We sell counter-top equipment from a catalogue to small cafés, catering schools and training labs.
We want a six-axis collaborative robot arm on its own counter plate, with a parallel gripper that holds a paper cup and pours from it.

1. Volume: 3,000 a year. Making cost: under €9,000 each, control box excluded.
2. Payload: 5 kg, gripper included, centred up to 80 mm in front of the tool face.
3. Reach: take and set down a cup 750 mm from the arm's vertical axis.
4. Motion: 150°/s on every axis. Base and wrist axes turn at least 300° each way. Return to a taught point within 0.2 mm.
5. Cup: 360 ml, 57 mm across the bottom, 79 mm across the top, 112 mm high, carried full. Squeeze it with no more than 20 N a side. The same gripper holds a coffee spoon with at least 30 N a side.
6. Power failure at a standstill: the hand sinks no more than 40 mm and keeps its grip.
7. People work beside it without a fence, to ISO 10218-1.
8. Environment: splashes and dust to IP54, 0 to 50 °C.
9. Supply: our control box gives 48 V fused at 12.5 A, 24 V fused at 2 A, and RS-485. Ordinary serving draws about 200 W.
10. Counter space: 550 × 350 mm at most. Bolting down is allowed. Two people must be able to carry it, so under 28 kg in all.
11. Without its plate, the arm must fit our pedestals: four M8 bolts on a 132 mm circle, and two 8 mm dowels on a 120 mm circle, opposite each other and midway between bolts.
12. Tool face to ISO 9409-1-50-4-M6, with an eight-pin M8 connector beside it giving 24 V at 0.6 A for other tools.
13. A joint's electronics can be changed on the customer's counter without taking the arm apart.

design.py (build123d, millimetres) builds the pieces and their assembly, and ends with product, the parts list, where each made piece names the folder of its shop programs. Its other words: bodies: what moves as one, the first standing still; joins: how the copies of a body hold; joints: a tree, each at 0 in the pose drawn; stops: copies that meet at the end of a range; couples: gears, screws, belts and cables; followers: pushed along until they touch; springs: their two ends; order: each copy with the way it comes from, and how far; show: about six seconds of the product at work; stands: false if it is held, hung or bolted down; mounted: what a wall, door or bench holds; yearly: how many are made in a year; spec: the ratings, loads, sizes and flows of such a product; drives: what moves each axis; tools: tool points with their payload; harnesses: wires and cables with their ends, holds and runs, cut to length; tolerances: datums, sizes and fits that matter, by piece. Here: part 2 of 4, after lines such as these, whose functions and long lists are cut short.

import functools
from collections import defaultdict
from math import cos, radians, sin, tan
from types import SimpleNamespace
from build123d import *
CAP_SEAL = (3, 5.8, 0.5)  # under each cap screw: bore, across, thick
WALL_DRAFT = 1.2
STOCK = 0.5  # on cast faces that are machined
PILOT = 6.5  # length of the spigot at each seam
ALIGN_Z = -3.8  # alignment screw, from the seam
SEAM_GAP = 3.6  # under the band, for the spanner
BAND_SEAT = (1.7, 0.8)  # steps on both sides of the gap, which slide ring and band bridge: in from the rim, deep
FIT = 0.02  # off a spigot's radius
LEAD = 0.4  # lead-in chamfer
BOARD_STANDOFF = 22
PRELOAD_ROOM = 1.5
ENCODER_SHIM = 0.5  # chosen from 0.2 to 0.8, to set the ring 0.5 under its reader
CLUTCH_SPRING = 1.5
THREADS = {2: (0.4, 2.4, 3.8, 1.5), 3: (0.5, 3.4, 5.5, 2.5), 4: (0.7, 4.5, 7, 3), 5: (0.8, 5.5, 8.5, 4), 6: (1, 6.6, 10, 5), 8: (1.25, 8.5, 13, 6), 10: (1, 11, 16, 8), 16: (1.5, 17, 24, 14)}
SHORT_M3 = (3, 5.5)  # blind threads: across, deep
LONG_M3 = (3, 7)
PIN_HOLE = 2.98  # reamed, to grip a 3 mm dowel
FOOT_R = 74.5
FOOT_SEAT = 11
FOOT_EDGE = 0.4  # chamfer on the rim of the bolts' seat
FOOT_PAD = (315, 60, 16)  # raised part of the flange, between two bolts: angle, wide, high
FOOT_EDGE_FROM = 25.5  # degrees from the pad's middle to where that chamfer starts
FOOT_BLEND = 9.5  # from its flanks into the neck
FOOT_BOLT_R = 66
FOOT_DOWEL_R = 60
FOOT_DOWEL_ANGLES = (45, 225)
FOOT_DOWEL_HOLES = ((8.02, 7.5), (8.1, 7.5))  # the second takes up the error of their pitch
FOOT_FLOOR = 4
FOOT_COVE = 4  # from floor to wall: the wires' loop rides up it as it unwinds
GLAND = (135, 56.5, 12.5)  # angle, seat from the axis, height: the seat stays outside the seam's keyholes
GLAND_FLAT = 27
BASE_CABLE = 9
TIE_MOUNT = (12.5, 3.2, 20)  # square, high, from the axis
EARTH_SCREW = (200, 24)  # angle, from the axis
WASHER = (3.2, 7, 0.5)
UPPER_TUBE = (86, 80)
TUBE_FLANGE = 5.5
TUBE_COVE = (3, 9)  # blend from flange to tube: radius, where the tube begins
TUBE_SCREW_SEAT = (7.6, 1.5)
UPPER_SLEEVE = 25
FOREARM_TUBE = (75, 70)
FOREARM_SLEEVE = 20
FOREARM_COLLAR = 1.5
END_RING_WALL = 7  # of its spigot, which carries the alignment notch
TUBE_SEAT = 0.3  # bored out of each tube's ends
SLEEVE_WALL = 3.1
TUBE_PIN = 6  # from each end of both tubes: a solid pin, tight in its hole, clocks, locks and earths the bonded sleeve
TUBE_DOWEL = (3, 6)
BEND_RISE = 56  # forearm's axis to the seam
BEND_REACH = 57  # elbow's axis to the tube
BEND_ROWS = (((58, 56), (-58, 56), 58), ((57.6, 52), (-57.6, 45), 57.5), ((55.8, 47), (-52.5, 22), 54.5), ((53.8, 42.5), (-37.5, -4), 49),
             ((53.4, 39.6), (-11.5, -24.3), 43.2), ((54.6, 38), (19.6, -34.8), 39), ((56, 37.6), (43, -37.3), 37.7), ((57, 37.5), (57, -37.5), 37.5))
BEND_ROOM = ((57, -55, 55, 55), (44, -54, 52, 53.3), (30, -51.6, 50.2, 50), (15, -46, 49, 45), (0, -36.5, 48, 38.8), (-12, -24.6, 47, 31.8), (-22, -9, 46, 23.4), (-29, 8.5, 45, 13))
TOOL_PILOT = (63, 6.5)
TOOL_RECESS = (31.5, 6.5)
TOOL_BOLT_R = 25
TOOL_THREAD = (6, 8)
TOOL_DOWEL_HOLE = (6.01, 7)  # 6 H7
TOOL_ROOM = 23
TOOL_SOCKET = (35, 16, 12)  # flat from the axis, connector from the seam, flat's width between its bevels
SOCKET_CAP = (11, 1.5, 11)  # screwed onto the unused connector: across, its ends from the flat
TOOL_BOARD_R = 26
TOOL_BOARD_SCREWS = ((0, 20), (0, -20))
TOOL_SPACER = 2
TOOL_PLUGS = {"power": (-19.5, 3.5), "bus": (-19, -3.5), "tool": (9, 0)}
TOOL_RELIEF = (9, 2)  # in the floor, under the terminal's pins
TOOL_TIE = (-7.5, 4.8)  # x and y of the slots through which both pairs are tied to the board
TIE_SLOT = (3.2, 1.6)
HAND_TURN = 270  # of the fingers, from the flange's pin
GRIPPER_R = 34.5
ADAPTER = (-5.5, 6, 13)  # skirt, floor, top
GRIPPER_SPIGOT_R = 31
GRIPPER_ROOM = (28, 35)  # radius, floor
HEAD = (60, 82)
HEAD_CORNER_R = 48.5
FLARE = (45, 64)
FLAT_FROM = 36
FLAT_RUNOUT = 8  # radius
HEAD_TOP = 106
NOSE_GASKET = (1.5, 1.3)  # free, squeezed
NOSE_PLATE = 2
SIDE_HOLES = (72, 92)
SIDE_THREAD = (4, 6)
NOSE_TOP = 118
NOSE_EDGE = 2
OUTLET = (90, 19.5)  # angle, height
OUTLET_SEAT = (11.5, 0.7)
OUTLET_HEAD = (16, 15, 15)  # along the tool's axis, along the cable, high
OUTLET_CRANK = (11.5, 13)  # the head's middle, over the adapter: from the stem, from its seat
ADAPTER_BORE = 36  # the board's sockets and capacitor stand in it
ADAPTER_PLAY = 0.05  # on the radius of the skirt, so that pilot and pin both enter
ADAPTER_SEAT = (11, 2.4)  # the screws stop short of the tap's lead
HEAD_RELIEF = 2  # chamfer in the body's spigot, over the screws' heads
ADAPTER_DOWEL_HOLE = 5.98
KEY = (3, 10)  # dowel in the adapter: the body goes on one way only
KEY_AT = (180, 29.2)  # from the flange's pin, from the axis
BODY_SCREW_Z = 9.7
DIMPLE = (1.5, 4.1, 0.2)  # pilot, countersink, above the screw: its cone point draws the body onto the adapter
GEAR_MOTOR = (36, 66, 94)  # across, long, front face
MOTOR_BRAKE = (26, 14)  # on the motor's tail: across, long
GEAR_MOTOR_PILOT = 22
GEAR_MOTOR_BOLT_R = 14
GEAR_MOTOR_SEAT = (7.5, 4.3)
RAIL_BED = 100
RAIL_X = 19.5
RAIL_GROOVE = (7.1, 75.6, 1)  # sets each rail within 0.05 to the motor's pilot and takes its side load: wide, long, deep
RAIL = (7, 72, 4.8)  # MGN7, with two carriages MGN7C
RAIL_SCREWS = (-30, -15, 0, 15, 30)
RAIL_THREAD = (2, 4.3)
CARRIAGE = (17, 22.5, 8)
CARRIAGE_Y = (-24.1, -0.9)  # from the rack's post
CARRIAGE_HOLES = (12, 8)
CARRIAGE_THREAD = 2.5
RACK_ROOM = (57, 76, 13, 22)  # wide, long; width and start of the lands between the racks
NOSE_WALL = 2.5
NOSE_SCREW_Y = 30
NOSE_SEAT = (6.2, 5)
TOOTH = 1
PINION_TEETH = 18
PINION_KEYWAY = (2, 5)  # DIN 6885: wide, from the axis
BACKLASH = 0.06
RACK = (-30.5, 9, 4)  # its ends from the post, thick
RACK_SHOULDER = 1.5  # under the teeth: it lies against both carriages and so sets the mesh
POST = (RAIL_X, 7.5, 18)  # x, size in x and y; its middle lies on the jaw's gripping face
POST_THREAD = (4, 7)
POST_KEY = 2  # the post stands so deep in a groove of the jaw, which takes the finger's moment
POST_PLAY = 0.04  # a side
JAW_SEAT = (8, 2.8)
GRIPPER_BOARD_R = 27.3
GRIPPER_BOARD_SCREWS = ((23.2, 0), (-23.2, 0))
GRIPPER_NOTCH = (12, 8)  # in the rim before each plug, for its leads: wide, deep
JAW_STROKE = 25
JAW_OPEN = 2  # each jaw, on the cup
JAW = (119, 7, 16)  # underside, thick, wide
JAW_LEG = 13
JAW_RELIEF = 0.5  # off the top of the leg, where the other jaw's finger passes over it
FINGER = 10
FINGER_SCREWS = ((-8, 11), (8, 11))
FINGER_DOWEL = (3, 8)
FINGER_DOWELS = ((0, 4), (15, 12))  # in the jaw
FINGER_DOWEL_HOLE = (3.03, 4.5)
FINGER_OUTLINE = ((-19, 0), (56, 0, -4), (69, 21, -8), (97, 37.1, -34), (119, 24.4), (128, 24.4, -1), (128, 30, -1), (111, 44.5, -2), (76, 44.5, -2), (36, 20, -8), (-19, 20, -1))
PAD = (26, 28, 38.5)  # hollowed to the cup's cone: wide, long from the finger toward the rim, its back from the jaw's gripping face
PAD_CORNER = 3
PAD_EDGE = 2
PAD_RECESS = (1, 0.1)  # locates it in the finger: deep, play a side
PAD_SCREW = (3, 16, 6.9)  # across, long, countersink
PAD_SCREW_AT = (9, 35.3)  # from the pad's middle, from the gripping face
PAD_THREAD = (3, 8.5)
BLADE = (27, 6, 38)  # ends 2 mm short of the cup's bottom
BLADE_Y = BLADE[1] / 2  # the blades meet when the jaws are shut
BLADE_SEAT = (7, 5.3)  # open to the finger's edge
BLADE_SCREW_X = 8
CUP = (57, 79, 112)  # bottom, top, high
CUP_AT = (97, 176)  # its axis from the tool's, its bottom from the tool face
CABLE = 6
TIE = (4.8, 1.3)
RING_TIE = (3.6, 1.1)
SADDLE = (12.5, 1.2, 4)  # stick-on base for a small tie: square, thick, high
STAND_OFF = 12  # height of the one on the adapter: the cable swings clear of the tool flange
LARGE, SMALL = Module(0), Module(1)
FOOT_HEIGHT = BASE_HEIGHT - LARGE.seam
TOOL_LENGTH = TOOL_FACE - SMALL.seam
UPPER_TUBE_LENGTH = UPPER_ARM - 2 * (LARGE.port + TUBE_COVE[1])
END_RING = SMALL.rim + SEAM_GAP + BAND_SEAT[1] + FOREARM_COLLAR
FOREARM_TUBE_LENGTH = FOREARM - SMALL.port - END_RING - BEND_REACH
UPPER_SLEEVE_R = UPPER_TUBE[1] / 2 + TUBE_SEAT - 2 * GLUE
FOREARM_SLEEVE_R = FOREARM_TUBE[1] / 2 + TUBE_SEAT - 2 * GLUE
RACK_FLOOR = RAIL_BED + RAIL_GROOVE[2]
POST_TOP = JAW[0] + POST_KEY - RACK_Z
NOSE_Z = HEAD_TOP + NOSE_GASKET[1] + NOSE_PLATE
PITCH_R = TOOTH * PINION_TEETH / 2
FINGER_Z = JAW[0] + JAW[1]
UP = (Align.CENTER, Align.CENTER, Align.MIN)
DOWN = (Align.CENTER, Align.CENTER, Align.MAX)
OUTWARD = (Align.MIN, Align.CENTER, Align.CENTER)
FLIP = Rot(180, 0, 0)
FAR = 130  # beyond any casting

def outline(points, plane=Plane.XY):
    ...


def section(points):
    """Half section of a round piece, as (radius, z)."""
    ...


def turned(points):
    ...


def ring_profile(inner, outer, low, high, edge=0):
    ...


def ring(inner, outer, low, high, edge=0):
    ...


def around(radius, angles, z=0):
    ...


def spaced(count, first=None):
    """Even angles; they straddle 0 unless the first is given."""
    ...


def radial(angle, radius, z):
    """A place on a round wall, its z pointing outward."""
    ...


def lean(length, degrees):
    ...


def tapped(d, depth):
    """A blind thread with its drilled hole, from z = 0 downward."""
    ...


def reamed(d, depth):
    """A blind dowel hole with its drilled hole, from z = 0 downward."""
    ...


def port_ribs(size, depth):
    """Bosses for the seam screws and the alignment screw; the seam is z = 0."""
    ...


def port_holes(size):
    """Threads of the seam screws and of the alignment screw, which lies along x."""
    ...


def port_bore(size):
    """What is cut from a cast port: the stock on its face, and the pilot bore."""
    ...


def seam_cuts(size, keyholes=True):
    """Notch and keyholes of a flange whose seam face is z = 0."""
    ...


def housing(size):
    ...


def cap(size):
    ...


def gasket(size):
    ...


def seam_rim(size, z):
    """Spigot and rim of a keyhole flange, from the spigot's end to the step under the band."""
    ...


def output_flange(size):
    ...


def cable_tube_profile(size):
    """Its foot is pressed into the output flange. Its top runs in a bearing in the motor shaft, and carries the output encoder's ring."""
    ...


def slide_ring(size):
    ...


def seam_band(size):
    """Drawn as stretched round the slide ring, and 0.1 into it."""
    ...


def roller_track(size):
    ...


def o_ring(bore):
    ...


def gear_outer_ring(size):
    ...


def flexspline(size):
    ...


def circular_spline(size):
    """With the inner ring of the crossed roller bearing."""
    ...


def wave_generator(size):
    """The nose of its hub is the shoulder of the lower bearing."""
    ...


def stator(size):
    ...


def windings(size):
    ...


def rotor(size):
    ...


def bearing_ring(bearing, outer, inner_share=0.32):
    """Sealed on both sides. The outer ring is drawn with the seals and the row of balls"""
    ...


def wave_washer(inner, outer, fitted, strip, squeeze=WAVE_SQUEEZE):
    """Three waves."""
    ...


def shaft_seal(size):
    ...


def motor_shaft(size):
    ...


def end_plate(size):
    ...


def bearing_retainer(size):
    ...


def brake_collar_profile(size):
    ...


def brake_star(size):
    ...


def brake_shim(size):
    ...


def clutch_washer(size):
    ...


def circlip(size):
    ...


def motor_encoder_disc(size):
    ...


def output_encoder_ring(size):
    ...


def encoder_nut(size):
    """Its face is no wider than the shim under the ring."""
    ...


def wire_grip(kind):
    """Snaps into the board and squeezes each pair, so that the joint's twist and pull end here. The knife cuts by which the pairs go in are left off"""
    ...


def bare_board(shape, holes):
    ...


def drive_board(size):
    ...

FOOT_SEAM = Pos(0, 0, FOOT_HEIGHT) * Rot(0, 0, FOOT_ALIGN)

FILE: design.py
EARTH_PLACE = Rot(0, 0, EARTH_SCREW[0]) * Pos(EARTH_SCREW[1], 0, FOOT_FLOOR)


def foot_profile():
    return [(0, 0), (FOOT_R, 0, 0.5), (FOOT_R, FOOT_PAD[2], 0.5), (LARGE.radius, FOOT_PAD[2]), (LARGE.radius, FOOT_HEIGHT, 0.2), (LARGE.pilot_r, FOOT_HEIGHT, LEAD), (LARGE.pilot_r, FOOT_FLOOR, -FOOT_COVE), (0, FOOT_FLOOR)]


def foot_neck():
    """What stands above the bolts' seat: the neck, and the pad that runs out over the rim."""
    angle, wide, _ = FOOT_PAD
    with BuildSketch() as neck_and_pad:
        Circle(LARGE.radius)
        Rectangle(FOOT_R + 1, wide, align=(Align.MIN, Align.CENTER))
        fillet(neck_and_pad.vertices().group_by(Axis.X)[0], FOOT_BLEND)
    return Rot(0, 0, angle) * neck_and_pad.sketch


def make_foot():
    with BuildPart() as foot:
        revolve(section(foot_profile()), Axis.Z)
        with BuildSketch(Plane.XY.offset(FOOT_SEAT)):
            Circle(FOOT_R + 0.5)
            add(foot_neck(), mode=Mode.SUBTRACT)
        extrude(amount=FOOT_PAD[2] - FOOT_SEAT, mode=Mode.SUBTRACT)
        rim = section([(FOOT_R - 2 * FOOT_EDGE, FOOT_SEAT + FOOT_EDGE), (FOOT_R + FOOT_EDGE, FOOT_SEAT - 2 * FOOT_EDGE), (FOOT_R + FOOT_EDGE, FOOT_SEAT + FOOT_EDGE)])
        revolve(Rot(0, 0, FOOT_PAD[0] + FOOT_EDGE_FROM) * rim, Axis.Z, 360 - 2 * FOOT_EDGE_FROM, mode=Mode.SUBTRACT)
        with Locations(*around(FOOT_BOLT_R, spaced(4, 0))):
            Hole(THREADS[8][1] / 2)
        for place, hole in zip(around(FOOT_DOWEL_R, FOOT_DOWEL_ANGLES), FOOT_DOWEL_HOLES):
            with Locations(place * FLIP):
                add(reamed(*hole), mode=Mode.SUBTRACT)
        with Locations(radial(*GLAND)):
            Box(2 * FOOT_HEIGHT, GLAND_FLAT, FOOT_R, align=UP, mode=Mode.SUBTRACT)
            Cylinder(8, 14, align=DOWN, mode=Mode.SUBTRACT)
        with Locations(EARTH_PLACE):
            Hole(1.5)
        with Locations(FOOT_SEAM):
            add(port_holes(LARGE), mode=Mode.SUBTRACT)
    return foot.part


def make_cable_gland():
    with BuildPart() as gland:
        revolve(section([(BASE_CABLE / 2, -8), (8, -8), (8, 5.5), (9.5, 5.5), (9.5, 23, -4), (BASE_CABLE / 2, 23)]), Axis.Z)
        for low, tall in ((0, 4), (7, 9)):
            with BuildSketch(Plane.XY.offset(low)):
                RegularPolygon(9.6, 6, major_radius=False, rotation=30)
                Circle(BASE_CABLE / 2, mode=Mode.SUBTRACT)
            extrude(amount=tall)
    return gland.part


def make_tie_mount():
    square, high, _ = TIE_MOUNT
    with BuildPart() as mount:
        Box(square, square, 1, align=UP)
        Box(5.5, 4, high, align=UP)
        with Locations((0, 0, 1)):
            Box(3.2, square, 1.3, align=UP, mode=Mode.SUBTRACT)
    return mount.part


# Upper arm and forearm

def tube_flange_profile():
    sleeve, tube, (cove, collar) = UPPER_SLEEVE_R, UPPER_TUBE[0] / 2, TUBE_COVE
    top = collar + UPPER_SLEEVE
    return [(LARGE.pilot_r - 3.5, -PILOT, 0.3), *seam_rim(LARGE, 0)[:3], (LARGE.radius, TUBE_FLANGE, 0.8), (tube, TUBE_FLANGE, -cove), (tube, collar), (sleeve, collar),
            (sleeve, top, 0.8), (sleeve - SLEEVE_WALL, top, 0.5), (sleeve - SLEEVE_WALL, 0, 0.5), (LARGE.pilot_r - 3.5, 0)]


FLANGE_PIN = radial(180, UPPER_SLEEVE_R, TUBE_COVE[1] + TUBE_PIN)
UPPER_PINS = [radial(180, UPPER_TUBE[0] / 2, z) for z in (TUBE_PIN, UPPER_TUBE_LENGTH - TUBE_PIN)]


def make_tube_flange():
    with BuildPart() as flange:
        revolve(section(tube_flange_profile()), Axis.Z)
        with Locations(*around(LARGE.seam_r, spaced(LARGE.screws), TUBE_FLANGE)):
            CounterBoreHole(THREADS[4][1] / 2, TUBE_SCREW_SEAT[0] / 2, TUBE_SCREW_SEAT[1])
        add(seam_cuts(LARGE, keyholes=False), mode=Mode.SUBTRACT)
        with Locations(FLANGE_PIN):
            Cylinder(PIN_HOLE / 2, 10, mode=Mode.SUBTRACT)
    return flange.part


def tube_profile(tube, length, sleeve):
    outer, bore, seat, deep = tube[0] / 2, tube[1] / 2, tube[1] / 2 + TUBE_SEAT, sleeve + 1
    return [(seat, 0, 0.5), (outer, 0), (outer, length), (seat, length, 0.5), (seat, length - deep), (bore, length - deep - 1), (bore, deep + 1), (seat, deep)]


def arm_tube(profile, pins):
    with BuildPart() as tube:
        revolve(section(profile), Axis.Z)
        with Locations(*pins):
            Cylinder(PIN_HOLE / 2, 10, mode=Mode.SUBTRACT)
    return tube.part


def make_upper_tube():
    return arm_tube(tube_profile(UPPER_TUBE, UPPER_TUBE_LENGTH, UPPER_SLEEVE), UPPER_PINS)


BEND_SEAM = Pos(0, 0, BEND_RISE)
BEND_MOUTH = Plane((BEND_REACH, 0, 0), x_dir=(0, 0, 1), z_dir=(1, 0, 0)).location
BEND_PIN = BEND_MOUTH * radial(180, FOREARM_SLEEVE_R, TUBE_PIN)


@functools.cache
def bend_skin():
    """The forearm's axis is x, the elbow's is z."""
    with BuildPart() as skin:
        for throat, back, half in BEND_ROWS:
            near, far = Vector(throat[0], 0, throat[1]), Vector(back[0], 0, back[1])
            with BuildSketch(Plane((near + far) / 2, x_dir=near - far, z_dir=(near - far).cross(Vector(0, 1, 0)))):
                with BuildLine():
                    Spline([((near - far).length / 2 * cos(radians(angle)), half * sin(radians(angle))) for angle in spaced(24, 0)], periodic=True)
                make_face()
        loft()
        with Locations(BEND_SEAM):
            Cylinder(LARGE.radius - 0.3, STOCK, align=UP)
        with Locations(BEND_MOUTH):
            Cylinder(FOREARM_SLEEVE_R + STOCK, FOREARM_SLEEVE, align=UP)
    return skin.part


@functools.cache
def bend_core():
    with BuildPart() as core:
        for z, rear, front, half in BEND_ROOM:
            with BuildSketch(Plane.XY.offset(z)):
                with BuildLine():
                    Spline([((rear + front) / 2 + (front - rear) / 2 * cos(radians(angle)), half * sin(radians(angle))) for angle in spaced(24, 0)], periodic=True)
                make_face()
        loft()
        with Locations(BEND_SEAM):
            add(port_ribs(LARGE, 90), mode=Mode.SUBTRACT)
    return core.part


def bend_side_core():
    bore, deep = FOREARM_SLEEVE_R - SLEEVE_WALL, 30
    return BEND_MOUTH * turned([(0, -deep), (bore - lean(deep + FOREARM_SLEEVE, WALL_DRAFT), -deep, -6), (bore, FOREARM_SLEEVE), (0, FOREARM_SLEEVE)])


def make_elbow_bend():
    sleeve = FOREARM_SLEEVE_R
    with BuildPart() as bend:
        add(bend_skin())
        add(bend_core(), mode=Mode.SUBTRACT)
        add(bend_side_core(), mode=Mode.SUBTRACT)
        with Locations(BEND_SEAM):
            add(port_bore(LARGE), mode=Mode.SUBTRACT)
            add(port_holes(LARGE), mode=Mode.SUBTRACT)
        with Locations(BEND_MOUTH):
            add(turned([(sleeve, 0), (sleeve + 2, 0), (sleeve + 2, FOREARM_SLEEVE), (sleeve - 0.6, FOREARM_SLEEVE), (sleeve, FOREARM_SLEEVE - 0.6)]), mode=Mode.SUBTRACT)
        with Locations(BEND_PIN):
            Cylinder(PIN_HOLE / 2, 10, mode=Mode.SUBTRACT)
    return bend.part


FOREARM_PINS = [radial(180, FOREARM_TUBE[0] / 2, TUBE_PIN), radial(0, FOREARM_TUBE[0] / 2, FOREARM_TUBE_LENGTH - TUBE_PIN)]


def make_forearm_tube():
    return arm_tube(tube_profile(FOREARM_TUBE, FOREARM_TUBE_LENGTH, FOREARM_SLEEVE), FOREARM_PINS)


def end_ring_profile():
    sleeve, step, collar, band, bore = FOREARM_SLEEVE_R, SMALL.rim + SEAM_GAP, END_RING - FOREARM_COLLAR, SMALL.radius - BAND_SEAT[0], SMALL.pilot_r - END_RING_WALL
    return [(bore, -PILOT, 0.5), *seam_rim(SMALL, 0), (SMALL.pilot_r - 0.5, step), (band, step), (band, collar), (SMALL.radius, collar), (SMALL.radius, END_RING), (sleeve, END_RING),
            (sleeve, END_RING + FOREARM_SLEEVE, 0.6), (sleeve - SLEEVE_WALL, END_RING + FOREARM_SLEEVE, 0.3), (sleeve - SLEEVE_WALL, collar + 4), (bore, collar + 4, 0.5)]


END_RING_PIN = radial(180, FOREARM_SLEEVE_R, END_RING + TUBE_PIN)


def make_forearm_end_ring():
    with BuildPart() as end:
        revolve(section(end_ring_profile()), Axis.Z)
        add(seam_cuts(SMALL), mode=Mode.SUBTRACT)
        with Locations(END_RING_PIN):
            Cylinder(PIN_HOLE / 2, 10, mode=Mode.SUBTRACT)
    return end.part


# Tool flange: the seam is z = 0, the tool face lies below it

TOOL_PLACE = Pos(0, 0, -TOOL_LENGTH) * FLIP
TOOL_SOCKET_PLACE = radial(0, TOOL_SOCKET[0], -TOOL_SOCKET[1])


def tool_flange_profile():
    step, recess = -TOOL_LENGTH + TOOL_PILOT[1], -TOOL_LENGTH + TOOL_RECESS[1]
    return [(0, recess), (TOOL_RECESS[0] / 2, recess), (TOOL_RECESS[0] / 2, -TOOL_LENGTH, 0.5), (TOOL_PILOT[0] / 2 - FIT, -TOOL_LENGTH, 0.6), (TOOL_PILOT[0] / 2 - FIT, step),
            (SMALL.radius, step, 2), (SMALL.radius, 0, 0.2), (SMALL.pilot_r, 0, LEAD), (SMALL.pilot_r, -TOOL_ROOM), (0, -TOOL_ROOM)]


def make_tool_flange():
    with BuildPart() as flange:
        revolve(section(tool_flange_profile()), Axis.Z)
        add(port_holes(SMALL), mode=Mode.SUBTRACT)
        with Locations(*(TOOL_PLACE * place for place in around(TOOL_BOLT_R, spaced(4)))):
            add(tapped(*TOOL_THREAD), mode=Mode.SUBTRACT)
        with Locations(TOOL_PLACE * Pos(TOOL_BOLT_R, 0)):
            add(reamed(*TOOL_DOWEL_HOLE), mode=Mode.SUBTRACT)
        with Locations(*(Pos(x, y, -TOOL_ROOM) for x, y in TOOL_BOARD_SCREWS)):
            add(tapped(*SHORT_M3), mode=Mode.SUBTRACT)
        with Locations((*TOOL_PLUGS["power"], -TOOL_ROOM)):
            Cylinder(TOOL_RELIEF[0] / 2, TOOL_RELIEF[1], align=DOWN, mode=Mode.SUBTRACT)
        flat, below, wide = TOOL_SOCKET
        bevelled = section([(flat, wide / 2 - below), (flat, -wide / 2 - below), (flat + 3, -wide / 2 - below - 3), (flat + 3, wide / 2 - below + 3)])
        extrude(bevelled, SMALL.radius, both=True, mode=Mode.SUBTRACT)
        with Locations(TOOL_SOCKET_PLACE):
            Cylinder(4, 10, align=DOWN, mode=Mode.SUBTRACT)
    return flange.part


def make_tool_connector():
    with BuildPart() as socket:
        revolve(section([(0, -7), (4, -7), (4, 0), (5, 0), (5, 1.5), (4, 1.5), (4, 9, 0.4), (2.9, 9), (2.9, 3), (0, 3)]), Axis.Z)
        with Locations(Pos(0, 0, 3), *around(1.8, spaced(7), 3)):
            Cylinder(0.3, 4.5, align=UP)
    return socket.part


def make_connector_cap():
    across, low, high = SOCKET_CAP
    return turned([(4, low), (across / 2, low, 0.3), (across / 2, high, -2), (0, high), (0, high - 2), (4, high - 2)])


def tool_board_outline():
    with BuildSketch() as board:
        Circle(TOOL_BOARD_R)
        with Locations(*((TOOL_TIE[0], side * TOOL_TIE[1]) for side in (-1, 1))):
            SlotOverall(*TIE_SLOT, mode=Mode.SUBTRACT)
    return board.sketch


def make_tool_board():
    return bare_board(tool_board_outline(), TOOL_BOARD_SCREWS)


# Gripper

BODY_SCREWS = [radial(angle, GRIPPER_R, BODY_SCREW_Z) for angle in spaced(4)]
DIMPLES = [radial(angle, GRIPPER_SPIGOT_R - FIT, BODY_SCREW_Z + DIMPLE[2]) for angle in spaced(4)]
OUTLET_PLACE = radial(OUTLET[0], GRIPPER_R - OUTLET_SEAT[1], OUTLET[1])
SIDE_HOLE_PLACES = [radial(angle, HEAD[1] / 2, z) for angle in (90, 270) for z in SIDE_HOLES]
SIDES = [Rot(0, 0, 0), Rot(0, 0, 180)]
KEY_PLACE = Rot(0, 0, KEY_AT[0]) * Pos(KEY_AT[1], 0)


def adapter_profile():
    skirt, floor, top = ADAPTER
    pilot = TOOL_PILOT[0] / 2 + ADAPTER_PLAY
    return [(ADAPTER_BORE / 2, 0), (pilot, 0), (pilot, skirt, LEAD), (GRIPPER_R, skirt, 0.5), (GRIPPER_R, top, 0.5), (GRIPPER_SPIGOT_R, top, LEAD), (GRIPPER_SPIGOT_R, floor), (ADAPTER_BORE / 2, floor)]


def make_gripper_adapter():
    with BuildPart() as adapter:
        revolve(section(adapter_profile()), Axis.Z)
        with Locations(*around(TOOL_BOLT_R, spaced(4), ADAPTER[1])):
            CounterBoreHole(THREADS[6][1] / 2, ADAPTER_SEAT[0] / 2, ADAPTER_SEAT[1], ADAPTER[1])
        with Locations((TOOL_BOLT_R, 0, 0)):
            Cylinder(ADAPTER_DOWEL_HOLE / 2, ADAPTER[1], align=UP, mode=Mode.SUBTRACT)
        with Locations(KEY_PLACE):
            Cylinder(PIN_HOLE / 2, ADAPTER[1], align=UP, mode=Mode.SUBTRACT)
        with Locations(*BODY_SCREWS):
            Cylinder(1.5, 9, mode=Mode.SUBTRACT)
    return adapter.part


def gripper_body_profile(stock=0):
    """stock: left in the motor's pilot, which is bored in one holding with the rails' grooves."""
    room, floor = GRIPPER_ROOM
    motor, low, pilot = GEAR_MOTOR[0] / 2 + 0.5, ADAPTER[1] + 0.3, GEAR_MOTOR_PILOT / 2 - stock
    return [(room, low, HEAD_RELIEF), (GRIPPER_SPIGOT_R - FIT, low, 0.3), (GRIPPER_SPIGOT_R - FIT, ADAPTER[2]), (GRIPPER_R, ADAPTER[2], 0.3), (GRIPPER_R, FLARE[0] + 7, -16), (HEAD_CORNER_R, FLARE[1], -8),
            (HEAD_CORNER_R, HEAD_TOP), (pilot, HEAD_TOP), (pilot, GEAR_MOTOR[2], LEAD + stock), (motor, GEAR_MOTOR[2]), (motor, floor, LEAD), (room, floor)]


def rack_room():
    """H-shaped pocket for rails, racks and pinion."""
    x, y, land, start = RACK_ROOM[0] / 2, RACK_ROOM[1] / 2, RACK_ROOM[2] / 2, RACK_ROOM[3]
    half = [(x, y, -3.2), (land, y, -3.2), (land, start, -3.2), (-land, start, -3.2), (-land, y, -3.2), (-x, y, -3.2)]
    return outline(half + [(-a, -b, r) for a, b, r in half])


def rail_groove():
    with BuildSketch(Plane.XY.offset(RAIL_BED)) as groove:
        with Locations((RAIL_X, 0)):
            RectangleRounded(*RAIL_GROOVE[:2], 1.7)
    return groove.sketch


def key_notch():
    with BuildSketch(Plane.XY.offset(ADAPTER[1])) as notch:
        with Locations(Rot(0, 0, -HAND_TURN) * KEY_PLACE):
            SlotCenterToCenter(4, KEY[0] + 0.05)
    return notch.sketch


def make_gripper_body():
    with BuildPart() as body:
        revolve(section(gripper_body_profile()), Axis.Z)
        for angle, half in zip(spaced(4, 0), 2 * [HEAD[0] / 2, HEAD[1] / 2]):
            flat = section([(half, FLAT_FROM - FLAT_RUNOUT, -FLAT_RUNOUT), (half + 20, FLAT_FROM - FLAT_RUNOUT), (half + 20, FAR), (half, FAR)])
            extrude(Rot(0, 0, angle) * flat, HEAD_CORNER_R, both=True, mode=Mode.SUBTRACT)
        extrude(key_notch(), KEY[1] + 1 - ADAPTER[1], mode=Mode.SUBTRACT)
        extrude(Pos(0, 0, RACK_FLOOR) * rack_room(), HEAD_TOP - RACK_FLOOR, mode=Mode.SUBTRACT)
        for side in SIDES:
            extrude(side * rail_groove(), RAIL_GROOVE[2], mode=Mode.SUBTRACT)
        with Locations(*around(GEAR_MOTOR_BOLT_R, spaced(4), RACK_FLOOR)):
            CounterBoreHole(THREADS[3][1] / 2, GEAR_MOTOR_SEAT[0] / 2, GEAR_MOTOR_SEAT[1], RACK_FLOOR - GEAR_MOTOR[2])
        with Locations(*(side * Pos(RAIL_X, y, RAIL_BED) for side in SIDES for y in RAIL_SCREWS)):
            add(tapped(*RAIL_THREAD), mode=Mode.SUBTRACT)
        with Locations(*(side * Pos(0, NOSE_SCREW_Y, HEAD_TOP) for side in SIDES)):
            add(tapped(*LONG_M3), mode=Mode.SUBTRACT)
        with Locations(*(Pos(x, y, GRIPPER_ROOM[1]) * FLIP for x, y in GRIPPER_BOARD_SCREWS)):
            add(tapped(*LONG_M3), mode=Mode.SUBTRACT)
        with Locations(*SIDE_HOLE_PLACES):
            add(tapped(*SIDE_THREAD), mode=Mode.SUBTRACT)
        with Locations(*DIMPLES):
            CounterSinkHole(DIMPLE[0] / 2, DIMPLE[1] / 2, 5, 90)
        with Locations(OUTLET_PLACE):
            Cylinder(OUTLET_SEAT[0] / 2, 2, align=UP, mode=Mode.SUBTRACT)
            Cylinder(5, 9, align=DOWN, mode=Mode.SUBTRACT)
    return body.part


def nose_outline():
    with BuildSketch() as shape:
        Rectangle(*HEAD)
        Circle(HEAD_CORNER_R, mode=Mode.INTERSECT)
    return shape.sketch


def nose_layer(thick):
    with BuildPart() as layer:
        extrude(nose_outline(), thick)
        extrude(rack_room(), thick, mode=Mode.SUBTRACT)
        with Locations(*(side * Pos(0, NOSE_SCREW_Y) for side in SIDES)):
            Hole(THREADS[3][1] / 2)
    return layer.part


def make_nose_gasket():
    return nose_layer(NOSE_GASKET[0])


def make_nose_plate():
    return nose_layer(NOSE_PLATE)


def post_slot():
    """The ends of this slot stop the jaw."""
    with BuildSketch() as slot:
        with Locations((POST[0], JAW_STROKE / 2)):
            RectangleRounded(POST[1] + 1, POST[2] + JAW_STROKE, 3.2)
    return slot.sketch


def make_gripper_nose():
    with BuildPart() as nose:
        extrude(Pos(0, 0, NOSE_Z) * nose_outline(), NOSE_TOP - NOSE_Z)
        chamfer(nose.faces().sort_by(Axis.Z)[-1].edges(), NOSE_EDGE)
        extrude(Pos(0, 0, NOSE_Z) * rack_room(), NOSE_TOP - NOSE_Z - NOSE_WALL, mode=Mode.SUBTRACT)
        for side in SIDES:
            extrude(side * post_slot(), NOSE_TOP, mode=Mode.SUBTRACT)
            with Locations(side * Pos(0, NOSE_SCREW_Y, NOSE_TOP)):
                CounterBoreHole(THREADS[3][1] / 2, NOSE_SEAT[0] / 2, NOSE_SEAT[1])
    return nose.part


def make_cable_outlet():
    """Moulded onto its cable, which leaves along -y."""
    with BuildPart() as outlet:
        revolve(section([(0, -6), (5, -6), (5, 0), (5.6, 0), (5.6, 3), (4.6, 3), (4.6, 7), (0, 7)]), Axis.Z)
        with Locations((OUTLET_CRANK[0], 0, OUTLET_CRANK[1])):
            Box(*OUTLET_HEAD)
        fillet(outlet.edges().filter_by(GeomType.LINE).filter_by(lambda edge: edge.length > 12 and edge.center().Z > 7), 1.8)
        with BuildSketch(Plane.XY.offset(6)):
            SlotCenterPoint((OUTLET_CRANK[0] / 2, 0), (0, 0), 11)
        extrude(amount=4)
    return outlet.part

def gripper_board_outline():
    with BuildSketch() as board:
        Circle(GRIPPER_BOARD_R)
        with Locations(*around(GRIPPER_BOARD_R, spaced(2))):
            RectangleRounded(2 * GRIPPER_NOTCH[1], GRIPPER_NOTCH[0], 2, mode=Mode.SUBTRACT)
    return board.sketch


def make_gripper_board():
    return bare_board(gripper_board_outline(), GRIPPER_BOARD_SCREWS)


def make_gear_motor():
    (across, long, _), (brake, tail), pilot = GEAR_MOTOR, MOTOR_BRAKE, GEAR_MOTOR_PILOT / 2 - 0.03
    with BuildPart() as motor:
        revolve(section([(0, -long - tail), (brake / 2, -long - tail, 0.5), (brake / 2, -long), (across / 2 - 0.5, -long, 1), (across / 2 - 0.5, -32), (across / 2, -32), (across / 2, 0, 0.5),
                         (pilot, 0), (pilot, 2), (4.05, 2), (4.05, -4), (0, -4)]), Axis.Z)
        with Locations(*around(GEAR_MOTOR_BOLT_R, spaced(4))):
            Cylinder(1.5, 6.5, align=DOWN, mode=Mode.SUBTRACT)
    return motor.part


def make_gear_motor_shaft():
    """8 mm, with its 2 mm key."""
    with BuildPart() as shaft:
        revolve(section([(0, -3.9), (3.98, -3.9), (3.98, 19, 0.4), (0, 19)]), Axis.Z)
        with Locations((3, 0, 14)):
            Box(1.8, 1.98, 8, align=OUTWARD)
    return shaft.part


def pinion_profile():
    return ring_profile(4, PITCH_R + TOOTH, -5, RACK[2])


def make_pinion():
    base, root, tip = PITCH_R * cos(radians(20)), PITCH_R - 1.25 * TOOTH, PITCH_R + TOOTH

    def flank(radius, side, middle):
        roll = (max(radius / base, 1) ** 2 - 1) ** 0.5
        half = radians(90 / PINION_TEETH) - BACKLASH / (2 * PITCH_R) + tan(radians(20)) - radians(20) - roll + radians(Vector(1, roll).get_angle(Vector(1, 0)))
        return radius * cos(radians(middle) + side * half), radius * sin(radians(middle) + side * half)

    with BuildPart() as pinion:
        with BuildSketch(Plane.XY.offset(-5)):
            with BuildLine():
                for middle in spaced(PINION_TEETH, 0):
                    for side in (-1, 1):
                        Line(flank(root, side, middle), flank(base, side, middle))
                        ThreePointArc(*(flank(radius, side, middle) for radius in (base, PITCH_R + 0.2, tip)))
                    Line(flank(tip, -1, middle), flank(tip, 1, middle))
                    Line(flank(root, 1, middle), flank(root, -1, middle + 360 / PINION_TEETH))
            make_face()
            Circle(4, mode=Mode.SUBTRACT)
            Rectangle(*reversed(PINION_KEYWAY), align=(Align.MIN, Align.CENTER), mode=Mode.SUBTRACT)
        extrude(amount=5 + RACK[2])
    return pinion.part


RACK_PITCH = radians(180) * TOOTH
RACK_GAPS = [k * RACK_PITCH - JAW_OPEN for k in range(-9, 4)]
CARRIAGE_PATTERN = [(a * CARRIAGE_HOLES[0] / 2, b * CARRIAGE_HOLES[1] / 2) for a in (-1, 1) for b in (-1, 1)]
CARRIAGE_SCREWS = [(RAIL_X + x, middle + y) for middle in CARRIAGE_Y for x, y in CARRIAGE_PATTERN]
POST_SCREWS = [(POST[0], side * POST[2] / 4) for side in (-1, 1)]


def rack_outline():
    return outline([(PITCH_R - TOOTH, RACK[0]), (RAIL_X + CARRIAGE[0] / 2, RACK[0], -2), (RAIL_X + CARRIAGE[0] / 2, RACK[1], -2), (PITCH_R - TOOTH, RACK[1])])


def post_outline():
    with BuildSketch() as post:
        with Locations((POST[0], 0)):
            RectangleRounded(POST[1], POST[2], 3)
    return post.sketch


def make_rack():
    """Lies on its two carriages at z = 0; the post that carries the jaw stands at y = 0."""
    half, shoulder = RACK_PITCH / 4 + BACKLASH / 2, RAIL_X - CARRIAGE[0] / 2
    wide, narrow = half + lean(TOOTH, 20), half - lean(1.25 * TOOTH, 20)
    with BuildPart() as rack:
        extrude(rack_outline(), RACK[2])
        extrude(outline([(PITCH_R - TOOTH, RACK[0]), (shoulder, RACK[0]), (shoulder, RACK[1]), (PITCH_R - TOOTH, RACK[1])]), -RACK_SHOULDER)
        extrude(post_outline(), POST_TOP)
        for y in RACK_GAPS:
            extrude(outline([(PITCH_R - TOOTH, y - wide), (PITCH_R + 1.25 * TOOTH, y - narrow), (PITCH_R + 1.25 * TOOTH, y + narrow), (PITCH_R - TOOTH, y + wide)]), RACK[2], both=True, mode=Mode.SUBTRACT)
        with Locations(*CARRIAGE_SCREWS):
            Hole(THREADS[2][1] / 2)
        with Locations(*(Pos(x, y, POST_TOP) for x, y in POST_SCREWS)):
            add(tapped(*POST_THREAD), mode=Mode.SUBTRACT)
    return rack.part


def make_rail():
    with BuildPart() as rail:
        Box(*RAIL, align=UP)
        with Locations((-RAIL[0] / 2, 0, 3.2), (RAIL[0] / 2, 0, 3.2)):
            Box(1.2, RAIL[1], 1.4, mode=Mode.SUBTRACT)  # ball tracks
        with Locations(*((0, y, RAIL[2]) for y in RAIL_SCREWS)):
            CounterBoreHole(1.2, 2.1, 2.3)
    return rail.part


def make_carriage():
    with BuildPart() as block:
        with Locations((0, 0, 1.5)):
            Box(*CARRIAGE[:2], CARRIAGE[2] - 1.5, align=UP)
        Box(RAIL[0] + 0.06, CARRIAGE[1], RAIL[2] + 0.1, align=UP, mode=Mode.SUBTRACT)
        with Locations((-RAIL[0] / 2, 0, 3.2), (RAIL[0] / 2, 0, 3.2)):
            Box(1.14, CARRIAGE[1], 1.34)
        with Locations((0, 0, CARRIAGE[2])):
            with GridLocations(*CARRIAGE_HOLES, 2, 2):
                Hole(1, CARRIAGE_THREAD)
    return block.part


def jaw_outline():
    """The gripping side is y = 0; the tongue passes the other jaw."""
    inner, outer, back = POST[0] - JAW_LEG / 2, POST[0] + JAW_LEG / 2, -POST[2] / 2 - 1
    return outline([(0.5 - inner, 0, -3), (inner, 0, -2.8), (inner, back, -1), (outer, back, -1), (outer, JAW[2], -1), (0.5 - inner, JAW[2], -1)])


def jaw_groove():
    """Open at the leg's end; the post pushes on the shut one."""
    with BuildSketch() as groove:
        with Locations((POST[0], -POST[2] / 4)):
            RectangleRounded(POST[1] + 2 * POST_PLAY, 1.5 * POST[2], 3)
    return groove.sketch


def make_jaw():
    with BuildPart() as jaw:
        extrude(jaw_outline(), JAW[1])
        extrude(jaw_groove(), POST_KEY, mode=Mode.SUBTRACT)
        with Locations((0, JAW_RELIEF, JAW[1])):
            Box(HEAD[0], POST[2], JAW_RELIEF, align=(Align.CENTER, Align.MAX, Align.MAX), mode=Mode.SUBTRACT)
        with Locations(*((x, y, JAW[1]) for x, y in FINGER_DOWELS)):
            add(reamed(PIN_HOLE, FINGER_DOWEL[1] / 2), mode=Mode.SUBTRACT)
        with Locations(*((x, y, JAW[1]) for x, y in POST_SCREWS)):
            CounterBoreHole(THREADS[4][1] / 2, JAW_SEAT[0] / 2, JAW_SEAT[1])
        with Locations(*FINGER_SCREWS):
            Hole(2)
    return jaw.part


PAD_SCREWS = [(side * PAD_SCREW_AT[0], PAD_SCREW_AT[1]) for side in (-1, 1)]


def cup_radius(z):
    """At a height above the fingers' seat on the jaws."""
    return (CUP[0] + (CUP[1] - CUP[0]) * (CUP_AT[1] - FINGER_Z - z) / CUP[2]) / 2


def pad_outline(play=0, deep=15):
    """Before it is hollowed for the cup."""
    with BuildSketch() as blank:
        with Locations((0, PAD[2] + play)):
            RectangleRounded(PAD[0] + 2 * play, deep, PAD_CORNER, align=(Align.CENTER, Align.MAX))
    return blank.sketch


def make_finger_pad():
    """The finger's face is z = 0."""
    low, high = -PAD[1], PAD_RECESS[0]
    with BuildPart() as pad:
        extrude(Pos(0, 0, low) * pad_outline(), high - low)
        fillet(pad.faces().sort_by(Axis.Z)[0].edges(), PAD_EDGE)
        with Locations((0, -JAW_OPEN, 0)):
            add(turned([(0, low), (cup_radius(low), low), (cup_radius(high), high), (0, high)]), mode=Mode.SUBTRACT)
        with Locations(*((x, y, high) for x, y in PAD_SCREWS)):
            add(tapped(*PAD_THREAD), mode=Mode.SUBTRACT)
    return pad.part


def cup_finger(hand):
    with BuildPart() as finger:
        extrude(outline(FINGER_OUTLINE), FINGER)
        extrude(Pos(CUP_AT[0], 0) * pad_outline(PAD_RECESS[1]), PAD_RECESS[0], mode=Mode.SUBTRACT)
        with Locations(*((CUP_AT[0] + x, y, FINGER) for x, y in PAD_SCREWS)):
            CounterSinkHole(THREADS[3][1] / 2, PAD_SCREW[2] / 2, counter_sink_angle=90)
        with Locations(*FINGER_SCREWS):
            Hole(THREADS[4][1] / 2)
        with Locations(*(Pos(x, BLADE_Y, 0) * FLIP for x in (-BLADE_SCREW_X, BLADE_SCREW_X))):
            CounterBoreHole(THREADS[3][1] / 2, BLADE_SEAT[0] / 2, BLADE_SEAT[1])
        with Locations(*(Pos(hand * x, y, 0) * FLIP for x, y in FINGER_DOWELS)):
            add(reamed(*FINGER_DOWEL_HOLE), mode=Mode.SUBTRACT)
        if hand < 0:
            mirror(about=Plane.XZ, mode=Mode.REPLACE)
    return finger.part


def make_left_cup_finger():
    return cup_finger(1)


def make_right_cup_finger():
    return cup_finger(-1)


def make_spoon_blade():
    with BuildPart() as blade:
        Box(*BLADE, align=UP)
        fillet(blade.edges().filter_by(Axis.Y).group_by(Axis.Z)[-1], 2)
        with Locations(*(Pos(x, 0, 0) * FLIP for x in (-BLADE_SCREW_X, BLADE_SCREW_X))):
            add(tapped(*LONG_M3), mode=Mode.SUBTRACT)
    return blade.part


def make_paper_cup():
    bottom, top, high = CUP[0] / 2, CUP[1] / 2, CUP[2]
    inside = bottom + (top - bottom) * 5 / high - 0.5
    with BuildPart() as cup:
        revolve(section([(0, 4.5), (inside - 0.05, 4.5), (bottom - 0.5, 0), (bottom, 0), (top, high), (top - 0.5, high), (inside, 5), (0, 5)]), Axis.Z)
        with Locations((0, 0, high)):
            Torus(top + 0.8, 1.6)
    return cup.part


def cable_tie(radius):
    """Drawn closed round a limb of that radius and the cable, which lies at +x."""
    wide, thick = TIE
    with BuildPart() as tie:
        for grow, mode in ((thick, Mode.ADD), (0, Mode.SUBTRACT)):
            big, small, reach = radius + grow, CABLE / 2 + grow, radius + CABLE / 2
            along = (big - small) / reach
            across = (1 - along**2) ** 0.5
            with BuildSketch():
                Circle(big)
                with Locations((reach, 0)):
                    Circle(small)
                Polygon((big * along, -big * across), (reach + small * along, -small * across), (reach + small * along, small * across), (big * along, big * across), align=None)
            extrude(amount=wide / 2, both=True, mode=mode)
        with Locations(*around(radius + 0.6, [-50])):
            Box(5, 7, 7.5, align=OUTWARD)  # head
    return tie.part


def ring_tie(radius):
    """Closed round a barrel of that radius. Small ties, passed under it, hold the cable."""
    wide, thick = RING_TIE
    with BuildPart() as tie:
        add(ring(radius, radius + thick, -wide / 2, wide / 2))
        with Locations(*around(radius + 0.6, [135])):
            Box(4, 5.5, wide + 2, align=OUTWARD)  # head
    return tie.part


def cable_saddle(radius, high=SADDLE[2]):
    """Its base lies on a barrel of that radius about x, which touches z = 0."""
    square, thick, _ = SADDLE
    with BuildPart() as saddle:
        with Locations(Pos(0, 0, -radius) * Rot(0, 90, 0)):
            Cylinder(radius + thick, square)
        Box(square, square, 2 * high, mode=Mode.INTERSECT)
        Box(7, 7, high, align=UP)
        with Locations(*around(0, (0, 90), high - 2.5)):
            Box(3.2, square, 1.3, align=UP, mode=Mode.SUBTRACT)
        with Locations(Pos(0, 0, -radius) * Rot(0, 90, 0)):
            Cylinder(radius, square, mode=Mode.SUBTRACT)
    return saddle.part


def make_large_cable_saddle():
    return cable_saddle(LARGE.radius)


def make_small_cable_saddle():
    return cable_saddle(SMALL.radius)


def make_gripper_cable_saddle():
    return cable_saddle(GRIPPER_R, STAND_OFF)


def make_upper_arm_tie():
    return cable_tie(UPPER_TUBE[0] / 2)


def make_forearm_tie():
    return cable_tie(FOREARM_TUBE[0] / 2)


def make_gripper_tie():
    return ring_tie(GRIPPER_R)


def make_wrist_tie():
    return ring_tie(SMALL.radius + FIT)


# Standard parts

def key_socket(key, top, deep):
    with BuildPart() as socket:
        with BuildSketch(Plane.XY.offset(top)):
            RegularPolygon(key / 2, 6, major_radius=False)
        extrude(amount=-deep)
    return socket.part


def cap_screw(d, length):
    _, _, head, key = THREADS[d]
    with BuildPart() as screw:
        revolve(section([(0, -length), (d / 2, -length, 0.1 * d), (d / 2, 0), (head / 2, 0), (head / 2, d, 0.1 * d), (0, d)]), Axis.Z)
        add(key_socket(key, d, 0.55 * d), mode=Mode.SUBTRACT)
    return screw.part


def button_screw(d, length):
    head, high, key = {3: (5.7, 1.65, 2), 4: (7.6, 2.2, 2.5), 6: (10.5, 3.3, 4)}[d]
    with BuildPart() as screw:
        revolve(section([(0, -length), (d / 2, -length, 0.1 * d), (d / 2, 0), (head / 2, 0), (head / 2, 0.2 * high), (0.34 * head, high, -0.7 * high), (0, high)]), Axis.Z)
        add(key_socket(key, high, 0.65 * high), mode=Mode.SUBTRACT)
    return screw.part


def countersunk_screw(d, length):
    """ISO 10642; the top of its head is z = 0."""
    head = 2.24 * d
    with BuildPart() as screw:
        revolve(section([(0, -length), (d / 2, -length, 0.1 * d), (d / 2, (d - head) / 2), (head / 2, 0), (0, 0)]), Axis.Z)
        add(key_socket(2 * d / 3, 0, 0.4 * d), mode=Mode.SUBTRACT)
    return screw.part


def hexagon_screw(d, length):
    flats, high = {3: (5.5, 2), 4: (7, 2.8)}[d]
    with BuildPart() as screw:
        revolve(section([(0, -length), (d / 2, -length, 0.1 * d), (d / 2, 0), (0, 0)]), Axis.Z)
        with BuildSketch():
            RegularPolygon(flats / 2, 6, major_radius=False, rotation=30)
        extrude(amount=high)
    return screw.part


def set_screw(d, length, cone=False):
    with BuildPart() as screw:
        revolve(section([(0, -length), (d / 2, -length, (0.375 if cone else 0.12) * d), (d / 2, 0), (0, 0)]), Axis.Z)
        add(key_socket(d / 2, 0, 2 * d / 3), mode=Mode.SUBTRACT)
    return screw.part


def dowel(d, length):
    return turned([(0, 0), (d / 2, 0, 0.4), (d / 2, length, 0.4), (0, length)])


def standoff(length):
    with BuildPart() as post:
        with BuildSketch():
            RegularPolygon(2.75, 6, major_radius=False, rotation=30)
        extrude(amount=length)
        Cylinder(1.5, 6, align=DOWN)
        with Locations((0, 0, length)):
            Hole(1.5, 7)
    return post.part


# The pieces that come in several sizes

def make_large_housing():
    return housing(LARGE)


def make_small_housing():
    return housing(SMALL)


def make_large_cap():
    return cap(LARGE)


def make_small_cap():
    return cap(SMALL)


def make_large_cap_gasket():
    return gasket(LARGE)


def make_small_cap_gasket():
    return gasket(SMALL)


def make_large_output_flange():
    return output_flange(LARGE)


def make_small_output_flange():
    return output_flange(SMALL)


def make_large_cable_tube():
    return turned(cable_tube_profile(LARGE))


def make_small_cable_tube():
    return turned(cable_tube_profile(SMALL))


def make_large_slide_ring():
    return slide_ring(LARGE)


def make_small_slide_ring():
    return slide_ring(SMALL)


def make_large_seam_band():
    return seam_band(LARGE)


def make_small_seam_band():
    return seam_band(SMALL)


def make_large_motor_shaft():
    return motor_shaft(LARGE)


def make_small_motor_shaft():
    return motor_shaft(SMALL)


def make_large_end_plate():
    return end_plate(LARGE)


def make_small_end_plate():
    return end_plate(SMALL)


def make_large_brake_collar():
    return turned(brake_collar_profile(LARGE))


def make_small_brake_collar():
    return turned(brake_collar_profile(SMALL))


def make_large_brake_star():
    return brake_star(LARGE)


def make_small_brake_star():
    return brake_star(SMALL)


def make_large_drive_board():
    return drive_board(LARGE)


def make_small_drive_board():
    return drive_board(SMALL)


def make_large_gear_bearing_ring():
    return gear_outer_ring(LARGE)


def make_small_gear_bearing_ring():
    return gear_outer_ring(SMALL)


def make_large_crossed_rollers():
    return turned(roller_track(LARGE))


def make_small_crossed_rollers():
    return turned(roller_track(SMALL))


def make_large_flexspline():
    return flexspline(LARGE)


def make_small_flexspline():
    return flexspline(SMALL)


def make_large_circular_spline():
    return circular_spline(LARGE)


def make_small_circular_spline():
    return circular_spline(SMALL)


def make_large_wave_generator():
    return wave_generator(LARGE)


def make_small_wave_generator():
    return wave_generator(SMALL)


def make_large_motor_stator():
    return stator(LARGE)


def make_small_motor_stator():
    return stator(SMALL)


def make_large_motor_windings():
    return windings(LARGE)


def make_small_motor_windings():
    return windings(SMALL)


def make_large_motor_rotor():
    return rotor(LARGE)


def make_small_motor_rotor():
    return rotor(SMALL)


def make_large_bearing_inner_ring():
    return bearing_ring(LARGE.bearing, outer=False)


def make_small_bearing_inner_ring():
    return bearing_ring(SMALL.bearing, outer=False)


def make_large_bearing_outer_ring():
    return bearing_ring(LARGE.bearing, outer=True)


def make_small_bearing_outer_ring():
    return bearing_ring(SMALL.bearing, outer=True)


def make_large_wave_washer():
    return wave_washer(LARGE.bearing[1] / 2 - 2.3, LARGE.bearing[1] / 2 - 0.2, PRELOAD_ROOM, LARGE.preload[0])


def make_small_wave_washer():
    return wave_washer(SMALL.bearing[1] / 2 - 2.3, SMALL.bearing[1] / 2 - 0.2, PRELOAD_ROOM, SMALL.preload[0])


def make_large_shaft_seal():
    return shaft_seal(LARGE)


def make_small_shaft_seal():
    return shaft_seal(SMALL)


def make_large_brake_shim():
    return brake_shim(LARGE)


def make_small_brake_shim():
    return brake_shim(SMALL)


def make_large_clutch_washer():
    return clutch_washer(LARGE)


def make_small_clutch_washer():
    return clutch_washer(SMALL)


def make_large_clutch_spring():
    return wave_washer(LARGE.bearing[0] / 2 + 0.2, LARGE.clutch_r, CLUTCH_SPRING, LARGE.clutch_strip, LARGE.clutch_squeeze)


def make_small_clutch_spring():
    return wave_washer(SMALL.bearing[0] / 2 + 0.2, SMALL.clutch_r, CLUTCH_SPRING, SMALL.clutch_strip, SMALL.clutch_squeeze)


def make_large_circlip():
    return circlip(LARGE)


def make_small_circlip():
    return circlip(SMALL)


def make_large_motor_encoder_disc():
    return motor_encoder_disc(LARGE)


def make_small_motor_encoder_disc():
    return motor_encoder_disc(SMALL)


def make_large_output_encoder_ring():
    return output_encoder_ring(LARGE)


def make_small_output_encoder_ring():
    return output_encoder_ring(SMALL)


def make_large_bearing_retainer():
    return bearing_retainer(LARGE)


def make_small_bearing_retainer():
    return bearing_retainer(SMALL)


def make_large_brim_seal():
    return o_ring(LARGE.brim_seal)


def make_small_brim_seal():
    return o_ring(SMALL.brim_seal)


def make_large_spline_seal():
    return o_ring(LARGE.spline_seal)


def make_small_spline_seal():
    return o_ring(SMALL.spline_seal)


def make_large_tube_bearing_inner_ring():
    return bearing_ring(LARGE.tube_bearing, outer=False, inner_share=0.42)


def make_small_tube_bearing_inner_ring():
    return bearing_ring(SMALL.tube_bearing, outer=False, inner_share=0.42)


def make_large_tube_bearing_outer_ring():
    return bearing_ring(LARGE.tube_bearing, outer=True, inner_share=0.42)


def make_small_tube_bearing_outer_ring():
    return bearing_ring(SMALL.tube_bearing, outer=True, inner_share=0.42)


def make_large_encoder_shim():
    return ring(LARGE.tube_bearing[0] / 2 + 0.05, LARGE.tube_bearing[0] / 2 + 1, 0, ENCODER_SHIM)


def make_small_encoder_shim():
    return ring(SMALL.tube_bearing[0] / 2 + 0.05, SMALL.tube_bearing[0] / 2 + 1, 0, ENCODER_SHIM)


def make_large_encoder_nut():
    return encoder_nut(LARGE)


def make_small_encoder_nut():
    return encoder_nut(SMALL)


def make_thick_wire_grip():
    return wire_grip("Thick")


def make_thin_wire_grip():
    return wire_grip("Thin")


def make_large_cap_standoff():
    return standoff(LARGE.cap_standoff)


def make_small_cap_standoff():
    return standoff(SMALL.cap_standoff)


def make_large_gear_screw():
    return cap_screw(LARGE.screw, LARGE.gear_screw)


def make_small_gear_screw():
    return cap_screw(SMALL.screw, SMALL.gear_screw)


def make_large_flange_screw():
    return cap_screw(LARGE.screw, LARGE.spline_screw)


def make_small_flange_screw():
    return cap_screw(SMALL.screw, SMALL.spline_screw)


def make_large_seam_screw():
    return hexagon_screw(LARGE.screw, LARGE.seam_screw)


def make_small_seam_screw():
    return hexagon_screw(SMALL.screw, SMALL.seam_screw)


def make_large_alignment_screw():
    return set_screw(3, LARGE.align_screw)


def make_small_alignment_screw():
    return button_screw(3, SMALL.align_screw)


def make_board_standoff():
    return standoff(BOARD_STANDOFF)


def make_board_rest():
    return ring(0, 3, 0, TOOL_SPACER)


def make_board_spacer():
    return ring(1.6, 3, 0, TOOL_SPACER)


def make_cap_screw_seal():
    return ring(CAP_SEAL[0] / 2, CAP_SEAL[1] / 2, 0, CAP_SEAL[2])


def make_cap_screw():
    return cap_screw(3, 8)


def make_end_plate_screw():
    return cap_screw(3, 10)


def make_tube_screw():
    return cap_screw(4, 12)


def make_handle_screw():
    return cap_screw(5, 12)


def make_foot_bolt():
    return cap_screw(8, 20)


def make_rail_screw():
    return cap_screw(2, 6)


def make_carriage_screw():
    return cap_screw(2, 6)


def make_adapter_screw():
    return button_screw(6, 10)


def make_retainer_screw():
    return button_screw(3, 6)


def make_disc_screw():
    return set_screw(2, 3)


def make_earth_screw():
    return cap_screw(3, 5)


def make_earth_washer():
    return ring(WASHER[0] / 2, WASHER[1] / 2, 0, WASHER[2])


def make_tube_pin():
    return dowel(*TUBE_DOWEL)


def make_finger_dowel():
    return dowel(*FINGER_DOWEL)


def make_gripper_dowel():
    return dowel(*KEY)


def make_gripper_set_screw():
    return set_screw(3, 5, cone=True)


def make_foot_dowel():
    return dowel(8, 16)


def make_tool_dowel():
    return dowel(6, 12)


def make_board_screw():
    return cap_screw(3, 8)


def make_gear_motor_screw():
    return cap_screw(3, 8)


def make_jaw_screw():
    return button_screw(4, 8)


def make_finger_screw():
    return cap_screw(4, 16)


def make_pad_screw():
    return countersunk_screw(*PAD_SCREW[:2])


def make_blade_screw():
    return cap_screw(3, 10)


def make_nose_screw():
    return cap_screw(3, 12)


# Where each copy sits, what it moves with, what holds it and when it goes in

PLACES, BODIES = defaultdict(list), defaultdict(list)
JOINS, JOINTS, COUPLES, FOLLOWERS, DRIVES, STOPS, SPRINGS, ORDER = [], [], [], [], [], [], [], []


def fit(piece, body, *places):
    """Places copies of a piece on a body, and gives their names."""
    names = [f"{piece}-{len(PLACES[piece]) + k + 1}" for k in range(len(places))]
    PLACES[piece] += places
    BODIES[body] += names
    return names


def spot(frame, x=0, y=0, z=0):
    return [round(v, 4) for v in (frame * Pos(x, y, z)).position]


def way(frame, x=0, y=0, z=0):
    return [round(v, 6) for v in ((frame * Pos(x, y, z)).position - frame.position).normalized()]


def place_of(copy):
    piece, _, number = copy.rpartition("-")
    return PLACES[piece][int(number) - 1]


def put(copies, frame, travel):
    """A step of the order: the copies come in along the frame's z, from below if travel is negative."""
    return {"put": copies, "from": way(frame, z=travel), "travel": abs(travel)}


def drive_in(screws, travel=40):
    return put(screws, place_of(screws[0]), travel)


def group(name, first, *steps):
    ORDER.append({"group": name, "steps": [{"put": first}, *steps]})
    return ["@" + name]


def join(how, first, *others):
    JOINS.extend([first[0], other[0], how] for other in others)


def twist_on(copies, size, seam, travel):
    """Over the loose seam screws by the keyholes, then turned home."""
    return {**put(copies, seam, travel), "turn": {"at": spot(seam), "axis": way(seam, z=1), "angle": -size.twist if travel > 0 else size.twist}}


def seam_screws(size, seam, body):
    return drive_in(fit(f"{size.name} seam screw", body, *(seam * place for place in around(size.seam_r, spaced(size.screws), size.rim))))


def alignment_screw(size, seam, body):
    return drive_in(fit(f"{size.name} alignment screw", body, seam * radial(0, size.radius - 0.2, ALIGN_Z)), 20)


def close_seam(size, seam, body):
    ORDER.append(alignment_screw(size, seam, body))
    for piece in ("slide ring", "seam band"):  # the band is endless: it waits stretched over the housing, and is rolled into place
        ORDER.append({"put": fit(f"{size.name} {piece}", body, seam), "in_place": "opened"})
